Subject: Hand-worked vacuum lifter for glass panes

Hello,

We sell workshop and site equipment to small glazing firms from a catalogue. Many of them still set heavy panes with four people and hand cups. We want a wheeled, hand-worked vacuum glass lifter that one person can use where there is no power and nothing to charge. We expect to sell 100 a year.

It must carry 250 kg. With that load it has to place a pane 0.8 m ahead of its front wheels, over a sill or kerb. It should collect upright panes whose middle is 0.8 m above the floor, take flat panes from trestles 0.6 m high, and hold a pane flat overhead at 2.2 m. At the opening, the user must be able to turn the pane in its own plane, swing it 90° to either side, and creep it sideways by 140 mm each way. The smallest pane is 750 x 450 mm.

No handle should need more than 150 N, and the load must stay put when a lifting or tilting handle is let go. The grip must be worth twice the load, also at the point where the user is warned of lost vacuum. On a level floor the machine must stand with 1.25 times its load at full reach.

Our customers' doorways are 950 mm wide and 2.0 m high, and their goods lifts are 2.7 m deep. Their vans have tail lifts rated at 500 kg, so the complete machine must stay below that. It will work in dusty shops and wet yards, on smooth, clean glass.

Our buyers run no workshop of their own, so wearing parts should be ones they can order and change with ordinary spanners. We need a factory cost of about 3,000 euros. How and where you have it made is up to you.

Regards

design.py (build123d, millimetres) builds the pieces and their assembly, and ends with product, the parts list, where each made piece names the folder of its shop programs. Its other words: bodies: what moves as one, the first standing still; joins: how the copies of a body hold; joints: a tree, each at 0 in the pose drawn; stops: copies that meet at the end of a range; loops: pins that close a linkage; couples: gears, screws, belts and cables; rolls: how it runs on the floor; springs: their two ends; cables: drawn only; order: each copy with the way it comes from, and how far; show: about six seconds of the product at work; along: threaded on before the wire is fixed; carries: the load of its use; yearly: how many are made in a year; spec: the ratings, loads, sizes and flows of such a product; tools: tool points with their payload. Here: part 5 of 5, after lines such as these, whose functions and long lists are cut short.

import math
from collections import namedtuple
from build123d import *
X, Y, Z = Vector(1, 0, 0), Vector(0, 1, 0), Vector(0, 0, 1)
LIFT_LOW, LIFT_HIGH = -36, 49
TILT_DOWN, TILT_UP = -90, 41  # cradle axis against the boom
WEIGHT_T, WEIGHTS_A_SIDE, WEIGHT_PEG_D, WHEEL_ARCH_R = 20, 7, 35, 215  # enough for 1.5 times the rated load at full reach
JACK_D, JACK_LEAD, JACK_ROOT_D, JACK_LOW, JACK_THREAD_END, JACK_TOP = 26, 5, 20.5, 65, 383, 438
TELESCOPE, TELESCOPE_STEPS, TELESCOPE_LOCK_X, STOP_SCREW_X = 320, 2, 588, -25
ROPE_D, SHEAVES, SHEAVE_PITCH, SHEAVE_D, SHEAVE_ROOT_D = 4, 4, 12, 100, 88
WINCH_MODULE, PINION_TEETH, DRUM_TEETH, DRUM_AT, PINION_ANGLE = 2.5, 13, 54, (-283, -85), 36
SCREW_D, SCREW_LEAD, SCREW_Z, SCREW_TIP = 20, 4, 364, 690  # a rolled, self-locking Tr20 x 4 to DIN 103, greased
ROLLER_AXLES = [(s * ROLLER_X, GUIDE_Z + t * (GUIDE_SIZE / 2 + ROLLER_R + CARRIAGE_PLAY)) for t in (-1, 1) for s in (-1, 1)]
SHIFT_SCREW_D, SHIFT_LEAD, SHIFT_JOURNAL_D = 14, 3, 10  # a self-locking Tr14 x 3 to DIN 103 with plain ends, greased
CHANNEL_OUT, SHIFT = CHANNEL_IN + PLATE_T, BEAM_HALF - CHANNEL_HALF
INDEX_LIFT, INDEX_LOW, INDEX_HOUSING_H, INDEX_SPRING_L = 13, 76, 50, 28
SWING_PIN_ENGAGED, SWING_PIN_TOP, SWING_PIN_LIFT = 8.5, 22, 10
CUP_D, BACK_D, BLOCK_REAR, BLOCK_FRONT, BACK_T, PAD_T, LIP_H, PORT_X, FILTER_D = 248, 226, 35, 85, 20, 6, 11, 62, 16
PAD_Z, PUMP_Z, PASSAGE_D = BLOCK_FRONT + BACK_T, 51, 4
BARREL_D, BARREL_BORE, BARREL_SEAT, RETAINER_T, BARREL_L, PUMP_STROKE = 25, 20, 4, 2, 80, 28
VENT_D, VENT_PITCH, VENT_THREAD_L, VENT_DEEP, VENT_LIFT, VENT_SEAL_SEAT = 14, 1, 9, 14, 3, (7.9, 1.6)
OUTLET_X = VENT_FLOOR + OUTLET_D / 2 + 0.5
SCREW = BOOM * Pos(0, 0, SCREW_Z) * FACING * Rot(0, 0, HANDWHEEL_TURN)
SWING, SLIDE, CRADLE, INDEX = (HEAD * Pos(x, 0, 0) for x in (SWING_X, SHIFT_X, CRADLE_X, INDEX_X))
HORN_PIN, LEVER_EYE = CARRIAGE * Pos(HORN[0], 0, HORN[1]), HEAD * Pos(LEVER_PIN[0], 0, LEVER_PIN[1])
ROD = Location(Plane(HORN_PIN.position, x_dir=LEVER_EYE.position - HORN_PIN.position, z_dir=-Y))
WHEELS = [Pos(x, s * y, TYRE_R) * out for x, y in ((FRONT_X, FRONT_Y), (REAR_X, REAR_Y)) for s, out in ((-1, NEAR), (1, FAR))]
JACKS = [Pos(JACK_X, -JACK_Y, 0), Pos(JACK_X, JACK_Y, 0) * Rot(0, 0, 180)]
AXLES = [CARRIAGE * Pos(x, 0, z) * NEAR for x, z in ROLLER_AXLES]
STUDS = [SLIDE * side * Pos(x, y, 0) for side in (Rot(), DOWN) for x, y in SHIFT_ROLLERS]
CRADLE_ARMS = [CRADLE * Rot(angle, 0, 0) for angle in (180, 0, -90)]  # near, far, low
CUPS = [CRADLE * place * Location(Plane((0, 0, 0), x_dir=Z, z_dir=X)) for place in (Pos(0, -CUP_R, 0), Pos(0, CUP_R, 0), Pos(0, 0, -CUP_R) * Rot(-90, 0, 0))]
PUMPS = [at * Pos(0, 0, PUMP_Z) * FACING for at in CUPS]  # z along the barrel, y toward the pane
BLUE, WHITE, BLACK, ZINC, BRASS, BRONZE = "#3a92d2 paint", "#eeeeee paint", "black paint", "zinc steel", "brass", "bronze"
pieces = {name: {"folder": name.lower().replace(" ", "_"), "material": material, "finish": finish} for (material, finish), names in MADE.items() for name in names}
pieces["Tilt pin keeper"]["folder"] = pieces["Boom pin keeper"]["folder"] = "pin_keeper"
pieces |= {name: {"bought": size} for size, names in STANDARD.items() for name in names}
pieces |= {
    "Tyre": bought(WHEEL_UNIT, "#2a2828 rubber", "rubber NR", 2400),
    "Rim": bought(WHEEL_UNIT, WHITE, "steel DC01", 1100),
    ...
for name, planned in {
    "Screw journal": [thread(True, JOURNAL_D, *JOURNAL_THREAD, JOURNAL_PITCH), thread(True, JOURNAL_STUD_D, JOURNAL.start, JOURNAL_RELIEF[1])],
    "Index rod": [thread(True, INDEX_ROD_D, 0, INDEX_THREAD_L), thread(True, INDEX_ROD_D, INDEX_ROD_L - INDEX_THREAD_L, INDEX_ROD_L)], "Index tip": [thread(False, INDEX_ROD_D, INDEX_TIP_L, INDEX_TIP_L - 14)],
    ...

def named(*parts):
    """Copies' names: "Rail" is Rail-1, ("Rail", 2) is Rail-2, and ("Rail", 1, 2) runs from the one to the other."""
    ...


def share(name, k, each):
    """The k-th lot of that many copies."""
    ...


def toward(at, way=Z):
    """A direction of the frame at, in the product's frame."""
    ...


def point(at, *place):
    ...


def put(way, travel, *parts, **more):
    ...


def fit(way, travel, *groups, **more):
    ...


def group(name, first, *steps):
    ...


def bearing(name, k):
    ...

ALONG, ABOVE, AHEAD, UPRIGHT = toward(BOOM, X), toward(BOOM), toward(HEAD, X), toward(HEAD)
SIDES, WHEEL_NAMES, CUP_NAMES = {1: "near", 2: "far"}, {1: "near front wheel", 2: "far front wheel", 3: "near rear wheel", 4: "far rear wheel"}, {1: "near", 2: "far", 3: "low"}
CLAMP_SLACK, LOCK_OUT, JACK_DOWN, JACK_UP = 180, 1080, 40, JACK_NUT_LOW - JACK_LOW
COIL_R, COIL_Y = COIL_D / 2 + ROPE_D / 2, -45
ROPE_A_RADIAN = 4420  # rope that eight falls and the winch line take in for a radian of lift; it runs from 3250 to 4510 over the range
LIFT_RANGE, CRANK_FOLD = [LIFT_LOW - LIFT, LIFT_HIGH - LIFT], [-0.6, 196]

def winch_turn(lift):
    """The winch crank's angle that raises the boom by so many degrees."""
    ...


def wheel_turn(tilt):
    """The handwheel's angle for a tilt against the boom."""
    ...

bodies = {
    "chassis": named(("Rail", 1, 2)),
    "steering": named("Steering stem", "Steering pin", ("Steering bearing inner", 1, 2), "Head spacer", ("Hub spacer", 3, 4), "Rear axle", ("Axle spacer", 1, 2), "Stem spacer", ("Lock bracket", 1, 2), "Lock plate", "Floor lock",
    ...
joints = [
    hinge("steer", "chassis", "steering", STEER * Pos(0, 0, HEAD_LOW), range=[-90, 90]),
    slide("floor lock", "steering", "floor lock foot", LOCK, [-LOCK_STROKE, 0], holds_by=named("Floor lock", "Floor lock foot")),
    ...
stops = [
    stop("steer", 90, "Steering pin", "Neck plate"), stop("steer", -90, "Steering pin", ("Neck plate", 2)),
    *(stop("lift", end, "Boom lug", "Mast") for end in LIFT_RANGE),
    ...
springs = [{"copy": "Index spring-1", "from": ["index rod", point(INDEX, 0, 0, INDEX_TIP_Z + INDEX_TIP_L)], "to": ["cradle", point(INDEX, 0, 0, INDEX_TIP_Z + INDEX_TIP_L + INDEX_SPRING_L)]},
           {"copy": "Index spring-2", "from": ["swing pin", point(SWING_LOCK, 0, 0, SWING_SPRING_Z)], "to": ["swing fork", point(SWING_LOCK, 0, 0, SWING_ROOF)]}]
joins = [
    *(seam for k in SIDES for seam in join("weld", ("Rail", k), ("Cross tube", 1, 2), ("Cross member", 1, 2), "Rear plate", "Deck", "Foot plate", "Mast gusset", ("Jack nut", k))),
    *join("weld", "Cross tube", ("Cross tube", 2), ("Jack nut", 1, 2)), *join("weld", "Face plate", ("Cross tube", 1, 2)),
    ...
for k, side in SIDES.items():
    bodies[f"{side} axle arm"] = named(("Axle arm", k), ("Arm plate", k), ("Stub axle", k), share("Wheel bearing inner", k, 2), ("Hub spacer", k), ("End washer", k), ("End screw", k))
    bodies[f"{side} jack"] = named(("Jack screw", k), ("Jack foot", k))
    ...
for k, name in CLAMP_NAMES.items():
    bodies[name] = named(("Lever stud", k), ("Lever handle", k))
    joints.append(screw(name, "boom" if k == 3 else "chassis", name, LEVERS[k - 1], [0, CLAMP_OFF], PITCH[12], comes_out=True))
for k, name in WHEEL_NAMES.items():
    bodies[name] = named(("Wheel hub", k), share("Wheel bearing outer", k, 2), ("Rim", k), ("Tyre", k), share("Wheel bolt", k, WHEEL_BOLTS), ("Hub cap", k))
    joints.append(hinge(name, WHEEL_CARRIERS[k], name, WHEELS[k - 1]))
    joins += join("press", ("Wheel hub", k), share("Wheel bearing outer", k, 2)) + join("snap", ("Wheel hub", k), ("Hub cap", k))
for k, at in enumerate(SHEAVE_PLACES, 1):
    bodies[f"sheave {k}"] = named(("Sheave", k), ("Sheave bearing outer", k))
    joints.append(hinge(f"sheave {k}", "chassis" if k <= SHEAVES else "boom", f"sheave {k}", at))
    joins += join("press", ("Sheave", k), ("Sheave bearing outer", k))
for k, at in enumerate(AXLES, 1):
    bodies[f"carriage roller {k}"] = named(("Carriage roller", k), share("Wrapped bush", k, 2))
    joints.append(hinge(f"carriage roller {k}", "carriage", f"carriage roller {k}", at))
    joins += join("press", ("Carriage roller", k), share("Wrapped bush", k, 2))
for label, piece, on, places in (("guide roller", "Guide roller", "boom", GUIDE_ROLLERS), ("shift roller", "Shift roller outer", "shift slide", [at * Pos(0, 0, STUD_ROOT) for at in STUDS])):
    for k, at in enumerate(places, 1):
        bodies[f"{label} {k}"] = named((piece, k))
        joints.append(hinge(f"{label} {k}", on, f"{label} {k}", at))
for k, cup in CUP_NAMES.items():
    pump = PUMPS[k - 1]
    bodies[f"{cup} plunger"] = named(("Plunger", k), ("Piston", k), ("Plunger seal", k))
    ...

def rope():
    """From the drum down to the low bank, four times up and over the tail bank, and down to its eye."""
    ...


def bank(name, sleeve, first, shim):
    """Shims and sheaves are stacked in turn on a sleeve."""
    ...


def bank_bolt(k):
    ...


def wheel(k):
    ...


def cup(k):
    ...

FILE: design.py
def roller_axle(k):
    """A roller goes in from the edge of the carriage, then its bolt."""
    return [fit(ALONG * math.copysign(1, ROLLER_AXLES[k - 1][0]), 40, f"roller {k}"), put(-Y, 95, ("Carriage bolt", k)), put(Y, 20, ("Carriage nut", k))]


def shift_roller(k):
    out, way = toward(STUDS[k - 1]), Y * math.copysign(1, STUDS[k - 1].position.Y)
    return [put(way, 45, ("Roller spacer", k)), put(way, 45, *bearing("Shift roller", k)), put(-out, 52, ("Roller bolt", k)), put(out, 25, ("Roller nut", k))]


def carriage_side(k, plate):
    inward = Y * (3 - 2 * k)
    return group(f"carriage side {k}", plate, put(inward, 10, share("Side pad", k, 2)), put(inward, 15, share("Pad screw", k, 4)))


order = [
    group("cross tube", "Cross tube", put(Z, 10, ("Cross tube", 2)), put(X, 10, ("Lock boss", 1, 2)), put(X, 20, "Face plate")),
    group("neck", "Head tube", put(-Z, 50, "Head plate"), put(Z, 50, ("Head plate", 2)), put(-Y, 20, "Neck plate"), put(Y, 20, "Post"), put(Y, 20, ("Neck plate", 2)), put(-Y, 270, ("Peg", 1, 2))),
    group("sheave cheeks", "Rope guard", put(-Y, 10, "Sheave cheek"), put(Y, 10, ("Sheave cheek", 2))),
    group("tail", ("Rope guard", 2), put(-Y, 10, "Tail plate"), put(Y, 10, ("Tail plate", 2))),
    group("chassis", "Deck", put(-Z, 20, ("Cross member", 1, 2)), put(-Y, 30, "Rail"), put(Y, 30, ("Rail", 2)), put(-X, 20, "Rear plate"), fit(X, 20, "cross tube"), put(Z, 100, ("Jack nut", 1, 2)),
          put(-Z, 20, "Foot plate"), put(Z, 120, ("Foot cheek", 1, 2)), put(Z, 200, "Heel plate"), put(Z, 130, "Mast gusset"), fit(Z, 20, "sheave cheeks"), fit(-X, 40, "neck")),
    group("stem", "Steering stem", put(-Y, 20, "Lock bracket"), put(Y, 20, ("Lock bracket", 2)), put(-Z, 20, "Lock plate"), put(-X, 60, "Steering pin"),
          put(-Z, 20, "Floor lock", "Floor lock foot"), put(Z, 30, ("Lock bolt", 1, 4)), put(-Z, 15, ("Lock bolt nut", 1, 4))),
    group("tiller", "Tiller", put(X, 20, "Tiller block"), put(Z, 10, "Tiller cap"), put(-Y, 20, "Tiller loop"), put(Y, 20, ("Tiller loop", 2))),

    *(group(f"hub {k}", ("Wheel hub", k), put(-toward(at), 20, *bearing("Wheel bearing", 2 * k - 1)), put(toward(at), 55, ("Hub spacer", k)), put(toward(at), 20, *bearing("Wheel bearing", 2 * k)))
      for k, at in enumerate(WHEELS, 1)),
    *(group(f"axle arm {k}", ("Arm plate", k), put(toward(WHEELS[k - 1]), 20, ("Stub axle", k)), put(-toward(WHEELS[k - 1]), 20, ("Axle arm", k)), *wheel(k)) for k in SIDES),
    *(group(f"jack crank {k}", ("Jack crank", k), put(toward(JACKS[k - 1], Y), 10, ("Grip nut", k)), put(toward(JACKS[k - 1], Y), 12, ("Crank grip", k))) for k in SIDES),
    *(group(f"sheave {k}", ("Sheave", k), put(Y, 15, *bearing("Sheave bearing", k))) for k in range(1, 2 * SHEAVES + 1)),
    bank("low bank", 1, 1, 1), bank("tail bank", 3, SHEAVES + 1, SHEAVES + 2), group("anchor", ("Bank sleeve", 2), put(Y, 20, "Rope eye")),
    group("mast", "Mast", put(-Y, 65, ("Mast sleeve", 1, 2)), put(Z, 35, ("Mast stop", 1, 2)), put(-Y, 20, "Top cheek"), put(Y, 20, ("Top cheek", 2)), put(Y, 10, "Boom pin keeper")),
    group("boom pivot", "Boom boss", put(-Y, 15, "Boom lug"), put(Y, 15, ("Boom lug", 2))),
    group("outer boom", "Outer boom", fit(-ABOVE, 20, "boom pivot"), fit(-ALONG, 30, "tail"), put(-Y, 10, "Mouth strap"), put(Y, 10, ("Mouth strap", 2)), put(ABOVE, 10, "Top strap"),
          put(-ABOVE, 10, "Bottom strap"), put(-Y, 10, ("Lock boss", 3)), put(Y, 10, ("Lock boss", 4)), put(-ABOVE, 10, "Winch plate"), put(-Y, 25, "Pivot bush"), put(Y, 25, ("Pivot bush", 2)),
          put(ABOVE, 20, ("Wear pad", 1, 2)), put(Y, 10, ("Wear pad", 3)), put(-Y, 10, ("Wear pad", 4)), put(-Y, 10, "Rating plate"),
          put(-ABOVE, 30, "Winch frame", "Winch drum", "Winch coil", "Winch crank"), put(-ALONG, 40, "Winch nut"), put(ALONG, 90, ("Winch nut", 2, 3)), put(ABOVE, 35, ("Winch bolt", 1, 3)),
          fit(-ABOVE, 160, "tail bank"), *bank_bolt(3)),
    group("guide rollers", ("Bank sleeve", 4), *(put(-Y, 55, ("Guide roller", k)) for k in range(1, SHEAVES + 1))),
    *(group(f"roller {k}", ("Carriage roller", k), put(-Y, 20, ("Wrapped bush", 2 * k - 1)), put(Y, 20, ("Wrapped bush", 2 * k)), put(-Y, 70, ("Carriage sleeve", k))) for k in range(1, len(AXLES) + 1)),
    carriage_side(1, "Near carriage plate"), carriage_side(2, "Far carriage plate"),
    group("lead nut", "Nut trunnion", put(ALONG, 40, "Lead nut"), put(ALONG, 30, ("Lead nut screw", 1, 4))),
    group("inner boom", "Inner boom", put(-ALONG, 30, "Stop link"), put(ABOVE, 20, "Nose post"), put(ABOVE, 20, "Guide bar"), put(-ALONG, 20, "Screw block"), put(Y, 10, ("Carriage stop", 1, 2)),
          put(-Y, 20, "Nose plate"), put(Y, 20, ("Nose plate", 2)), put(-Y, 70, "Tilt boss"),
          put(-Y, 25, ("Pivot bush", 3)), put(Y, 25, ("Pivot bush", 4)), put(ABOVE, 10, ("Wear pad", 5, 6)), put(-Y, 10, ("Wear pad", 7)), put(Y, 10, ("Wear pad", 8)),
          put(ALONG, 20, "Journal bush"), put(ALONG, 10, "Thrust housing washer", "Thrust shaft washer"), put(-ALONG, 10, ("Thrust housing washer", 2), ("Thrust shaft washer", 2)),
          put(ALONG, 120, "Screw journal"), put(ALONG, 30, "Lead screw"), put(-toward(SCREW, X), 35, "Screw pin"), put(-ALONG, 80, "Bearing nut"), put(-ALONG, 75, ("Bearing nut", 2)),
          fit(ALONG, 540, "lead nut"), put(toward(SCREW, X), 10, "Handwheel key"), put(-ALONG, 70, "Handwheel"),
          put(-ALONG, 25, "Handwheel washer"), put(-ALONG, 25, "Handwheel nut"), fit(-Y, 20, "carriage side 1"), fit(Y, 20, "carriage side 2"),
          *(step for k in range(1, len(AXLES) + 1) for step in roller_axle(k)), put(ALONG, 20, "Guide bar plug")),
    group("push rod", "Push rod", put(-toward(ROD, X), 10, "Rod eye"), put(toward(ROD, X), 10, ("Rod eye", 2)), put(-Y, 20, ("Wrapped bush", 9), ("Wrapped bush", 11)),
          put(Y, 20, ("Wrapped bush", 10), ("Wrapped bush", 12)), put(-Y, 60, ("Carriage sleeve", 5), "Eye sleeve"), put(-Y, 20, "Side spacer"), put(Y, 20, ("Side spacer", 2))),
    group("tilt lever", "Swing boss", put(UPRIGHT, 15, "Swing plate"), put(-AHEAD, 50, "Lever foot"), put(-UPRIGHT, 15, "Knuckle floor"), put(-Y, 15, "Lever cheek"), put(Y, 15, ("Lever cheek", 2)), put(-Y, 10, "Tilt ring"),
          put(Y, 10, "Tilt pin keeper"), put(AHEAD, 10, "Lever step"), put(UPRIGHT, 10, "Lever horn"), put(UPRIGHT, 10, "Lever cap"), put(-Y, 10, "Lever gusset", "Lever lug"),
          put(Y, 10, ("Lever gusset", 2), ("Lever lug", 2)), put(-UPRIGHT, 25, ("Pivot bush", 5)), put(UPRIGHT, 25, ("Pivot bush", 6)), put(-UPRIGHT, 90, "Swing sleeve"), put(AHEAD, 20, "Lever plug")),
    group("swing pin", "Swing pin", put(UPRIGHT, 35, "Swing rod"), put(UPRIGHT, 45, ("Index spring", 2))),
    group("swing fork", "Fork back", put(-AHEAD, 10, ("Fork plate", 1, 2)), put(UPRIGHT, 10, "Swing plunger"), put(AHEAD, 10, "Shift beam"), put(AHEAD, 10, "Shift rail")),
    group("shift slide", "Shift channel", put(AHEAD, 15, "Spindle"), put(AHEAD, 95, "Index plate"), put(-UPRIGHT, 10, "Slide pad"), put(UPRIGHT, 10, ("Slide pad", 2)), put(UPRIGHT, 20, ("Slide pad screw", 1, 2)),
          put(-UPRIGHT, 20, ("Slide pad screw", 3, 4)), *(step for k in range(1, len(STUDS) + 1) for step in shift_roller(k)), put(-UPRIGHT, 25, "Shift nut"), put(-UPRIGHT, 40, ("Shift nut screw", 1, 2))),
    group("near beam end", "Near beam end", put(-Y, 12, "Shift bush")), group("far beam end", "Far beam end", put(Y, 12, ("Shift bush", 2))),
    group("index rod", "Index tip", put(UPRIGHT, 15, "Index rod"), put(UPRIGHT, 135, "Index spring")),
    *(step for k in CUP_NAMES for step in cup(k)),
    group("cradle", "Cradle hub", put(-Y, 10, "Side arm"), put(Y, 10, ("Side arm", 2)), put(-UPRIGHT, 10, "Low arm"), put(-Y, 10, "Arm cap"), put(Y, 10, ("Arm cap", 2)), put(-UPRIGHT, 10, ("Arm cap", 3)),
          put(UPRIGHT, 10, "Handle"), put(UPRIGHT, 10, "Handle cap"), put(-AHEAD, 10, "Index housing"), fit(-UPRIGHT, 170, "index rod"), put(UPRIGHT, 15, "Ball knob"),
          put(AHEAD, 25, "Hub bush"), put(-AHEAD, 25, ("Hub bush", 2))),

    {"put": ["@chassis"]},
    put(-Z, 20, *bearing("Steering bearing", 1)), put(Z, 140, "Head spacer"), put(Z, 20, *bearing("Steering bearing", 2)), fit(-Z, 240, "stem"), put(Z, 90, "Stem spacer"), put(X, 10, "Tiller key"), fit(Z, 85, "tiller"),
    put(Z, 10, ("End washer", 5)), put(Z, 30, ("End screw", 5)), put(Y, 140, "Rear axle"), put(-Y, 95, "Axle spacer"), put(Y, 95, ("Axle spacer", 2)), *wheel(3), *wheel(4),
    fit(-Y, 470, "axle arm 1"), fit(Y, 470, "axle arm 2"), put(X, 35, "Lever stud", "Lever handle"), put(X, 35, ("Lever stud", 2), ("Lever handle", 2)),
    *(step for k, at in zip(SIDES, JACKS) for step in (
        put(Z, 140, ("Jack screw", k), lead=JACK_LEAD, at=point(at)), put(-Z, 20, ("Jack foot", k)), fit(toward(at, Y), 35, f"jack crank {k}"),
        put(toward(at, X), 40, ("Crank pin", k)), put(Z, 15, ("Crank clip", k)))),
    fit(Z, 140, "low bank"), *bank_bolt(1), fit(Z, 40, "anchor"), *bank_bolt(2),
    fit(Z, 200, "mast"), put(-Y, 105, ("Mast bolt", 1, 2)), put(Y, 30, ("Mast nut", 1, 2)), put(X, 10, "Set nut"), put(X, 25, "Set bolt"),
    *(put(Y * s, 180, ("Counterweight", first + k)) for s, first in ((-1, 1), (1, 1 + WEIGHTS_A_SIDE)) for k in range(WEIGHTS_A_SIDE)), put(Z, 95, ("Ring pin", 1, 4)),
    fit(Z, 60, "outer boom"), put(Y, 90, "Boom pin"), put(-Y, 10, ("End washer", 6)), put(-Y, 30, ("End screw", 6)), fit(-ABOVE, 60, "guide rollers"), *bank_bolt(4),
    fit(ALONG, 1160, "inner boom"), put(Y, 75, "Stop bolt"), put(-Y, 35, ("Lever stud", 3), ("Lever handle", 3)),
    fit(AHEAD, 70, "tilt lever"), put(Y, 90, "Tilt pin"), put(-Y, 10, ("End washer", 7)), put(-Y, 30, ("End screw", 7)),
    fit(Z, 60, "push rod"), put(-Y, 95, ("Carriage bolt", 5), "Lever bolt"), put(Y, 25, ("Carriage nut", 5), "Lever nut"),
    fit(AHEAD, 80, "swing fork"), put(-UPRIGHT, 135, "Swing bolt"), put(UPRIGHT, 31, "Pivot nut"), fit(-UPRIGHT, 150, "swing pin"), put(UPRIGHT, 12, "Swing knob"),
    fit(-Y, 310, "shift slide"), put(-Y, 510, "Shift screw"), fit(-Y, 30, "near beam end"), fit(Y, 30, "far beam end"),
    put(-Y, 25, "Beam end screw", ("Beam end screw", 3)), put(Y, 25, ("Beam end screw", 2), ("Beam end screw", 4)),
    put(-Y, 25, "Shift knob"), put(Y, 25, "Shift collar"), put(AHEAD, 35, ("Knob pin", 1, 2)),
    fit(AHEAD, 85, "cradle"), put(AHEAD, 30, "Spindle washer"), put(UPRIGHT, 95, "Detent pin"),
    *(step for k, at in zip(CUP_NAMES, CRADLE_ARMS) for step in (fit(toward(at, Y), 180, f"cup {k}"), put(toward(PUMPS[k - 1]), 20, ("Cup plunger", k), ("Cup pin", k)))),
]

product = {
    "name": "Manual glazing manipulator",
    "yearly": 100,
    "pieces": pieces,
    "bodies": bodies,
    "joins": joins,
    "joints": joints,
    "stops": stops,
    "loops": [{"between": ["push rod", "tilt lever"], "at": point(LEVER_EYE), "axis": list(Y)}],
    "couples": [
        {"follows": "winch drum", "drive": "winch crank", "ratio": -PINION_TEETH / DRUM_TEETH, "between": named("Winch drum", "Winch crank")},
        {"follows": "lift", "drive": "winch drum", "ratio": COIL_R / ROPE_A_RADIAN, "drum": "Winch drum-1", "cable": True},
        {"follows": "carriage", "drive": "handwheel", "ratio": -SCREW_LEAD / 360, "between": named("Lead nut", "Lead screw")},
        {"follows": "side shift", "drive": "shift knob", "ratio": -SHIFT_LEAD / 360, "between": named("Shift nut", "Shift screw")},
    ],
    "springs": springs,
    "rolls": {"along": list(X), "wheels": [[name, f"Tyre-{k}"] for k, name in WHEEL_NAMES.items()]},
    # Every axis is worked by hand: the machine has no supply, motor, sensor or board, and its one cable is the lift rope.
    "cables": [{"d": ROPE_D, "finish": ZINC, "through": rope()}],
    "order": order,
    "tools": [{"on": "Cup pad-3", "at": point(CRADLE, PAD_Z + LIP_H, 0, 0), "payload_kg": 250}],
    "carries": [{"on": named(("Cup pad", 1, 3)), "newtons": 2450}],
    "show": [
        {"move": {**{f"{cup} pump": PUMP_STROKE for cup in CUP_NAMES.values()}, "swing lock": SWING_PIN_LIFT, "telescope lock": LOCK_OUT}, "seconds": 0.3},
        {"move": {**{f"{cup} pump": 0 for cup in CUP_NAMES.values()}, "index": INDEX_LIFT}, "seconds": 0.3},
        {"move": {"roll": 400, "swing": -90, "winch crank": winch_turn(-15)}, "seconds": 1.2},
        {"move": {"steer": 30, "swing": 0, "rotate": 90, "telescope": TELESCOPE, "shift knob": 360 * SHIFT / SHIFT_LEAD / 2, "winch crank": winch_turn(10)}, "seconds": 1.3},
        {"move": {"steer": 0, "winch crank": winch_turn(LIFT_RANGE[1] - 0.5), "handwheel": wheel_turn(TILT_UP - 0.5)}, "seconds": 1.5},
        {"move": {"roll": 0, "winch crank": 0, "handwheel": 0, "telescope": 0, "shift knob": 0, "rotate": 0}, "seconds": 1.5},
        {"move": {"swing lock": 0, "index": 0, "telescope lock": 0}, "seconds": 0.3},
    ],
    "spec": {
        "grams": 482000,
        "size": [2630, 858, 1570],
        "work": [{"drive": "winch crank", "by": "arm", "out": "lift", "travel": LIFT_HIGH - LIFT_LOW, "newtons": 4000000},
                 {"drive": "handwheel", "by": "arm", "out": "tilt", "travel": TILT_UP - TILT_DOWN, "newtons": 1150000}],
        "flows": [{"of": "air", "bar": 0.75, "in": point(at, PORT_X, 0, BLOCK_FRONT - 10), "out": point(at, OUTLET_X, 0, PUMP_Z - 6.5), "open": {f"{cup} vent": VENT_LIFT}, "shut": {f"{cup} vent": 0}, "bore": 1.5}
                  for at, cup in zip(CUPS, CUP_NAMES.values())],
    },
}
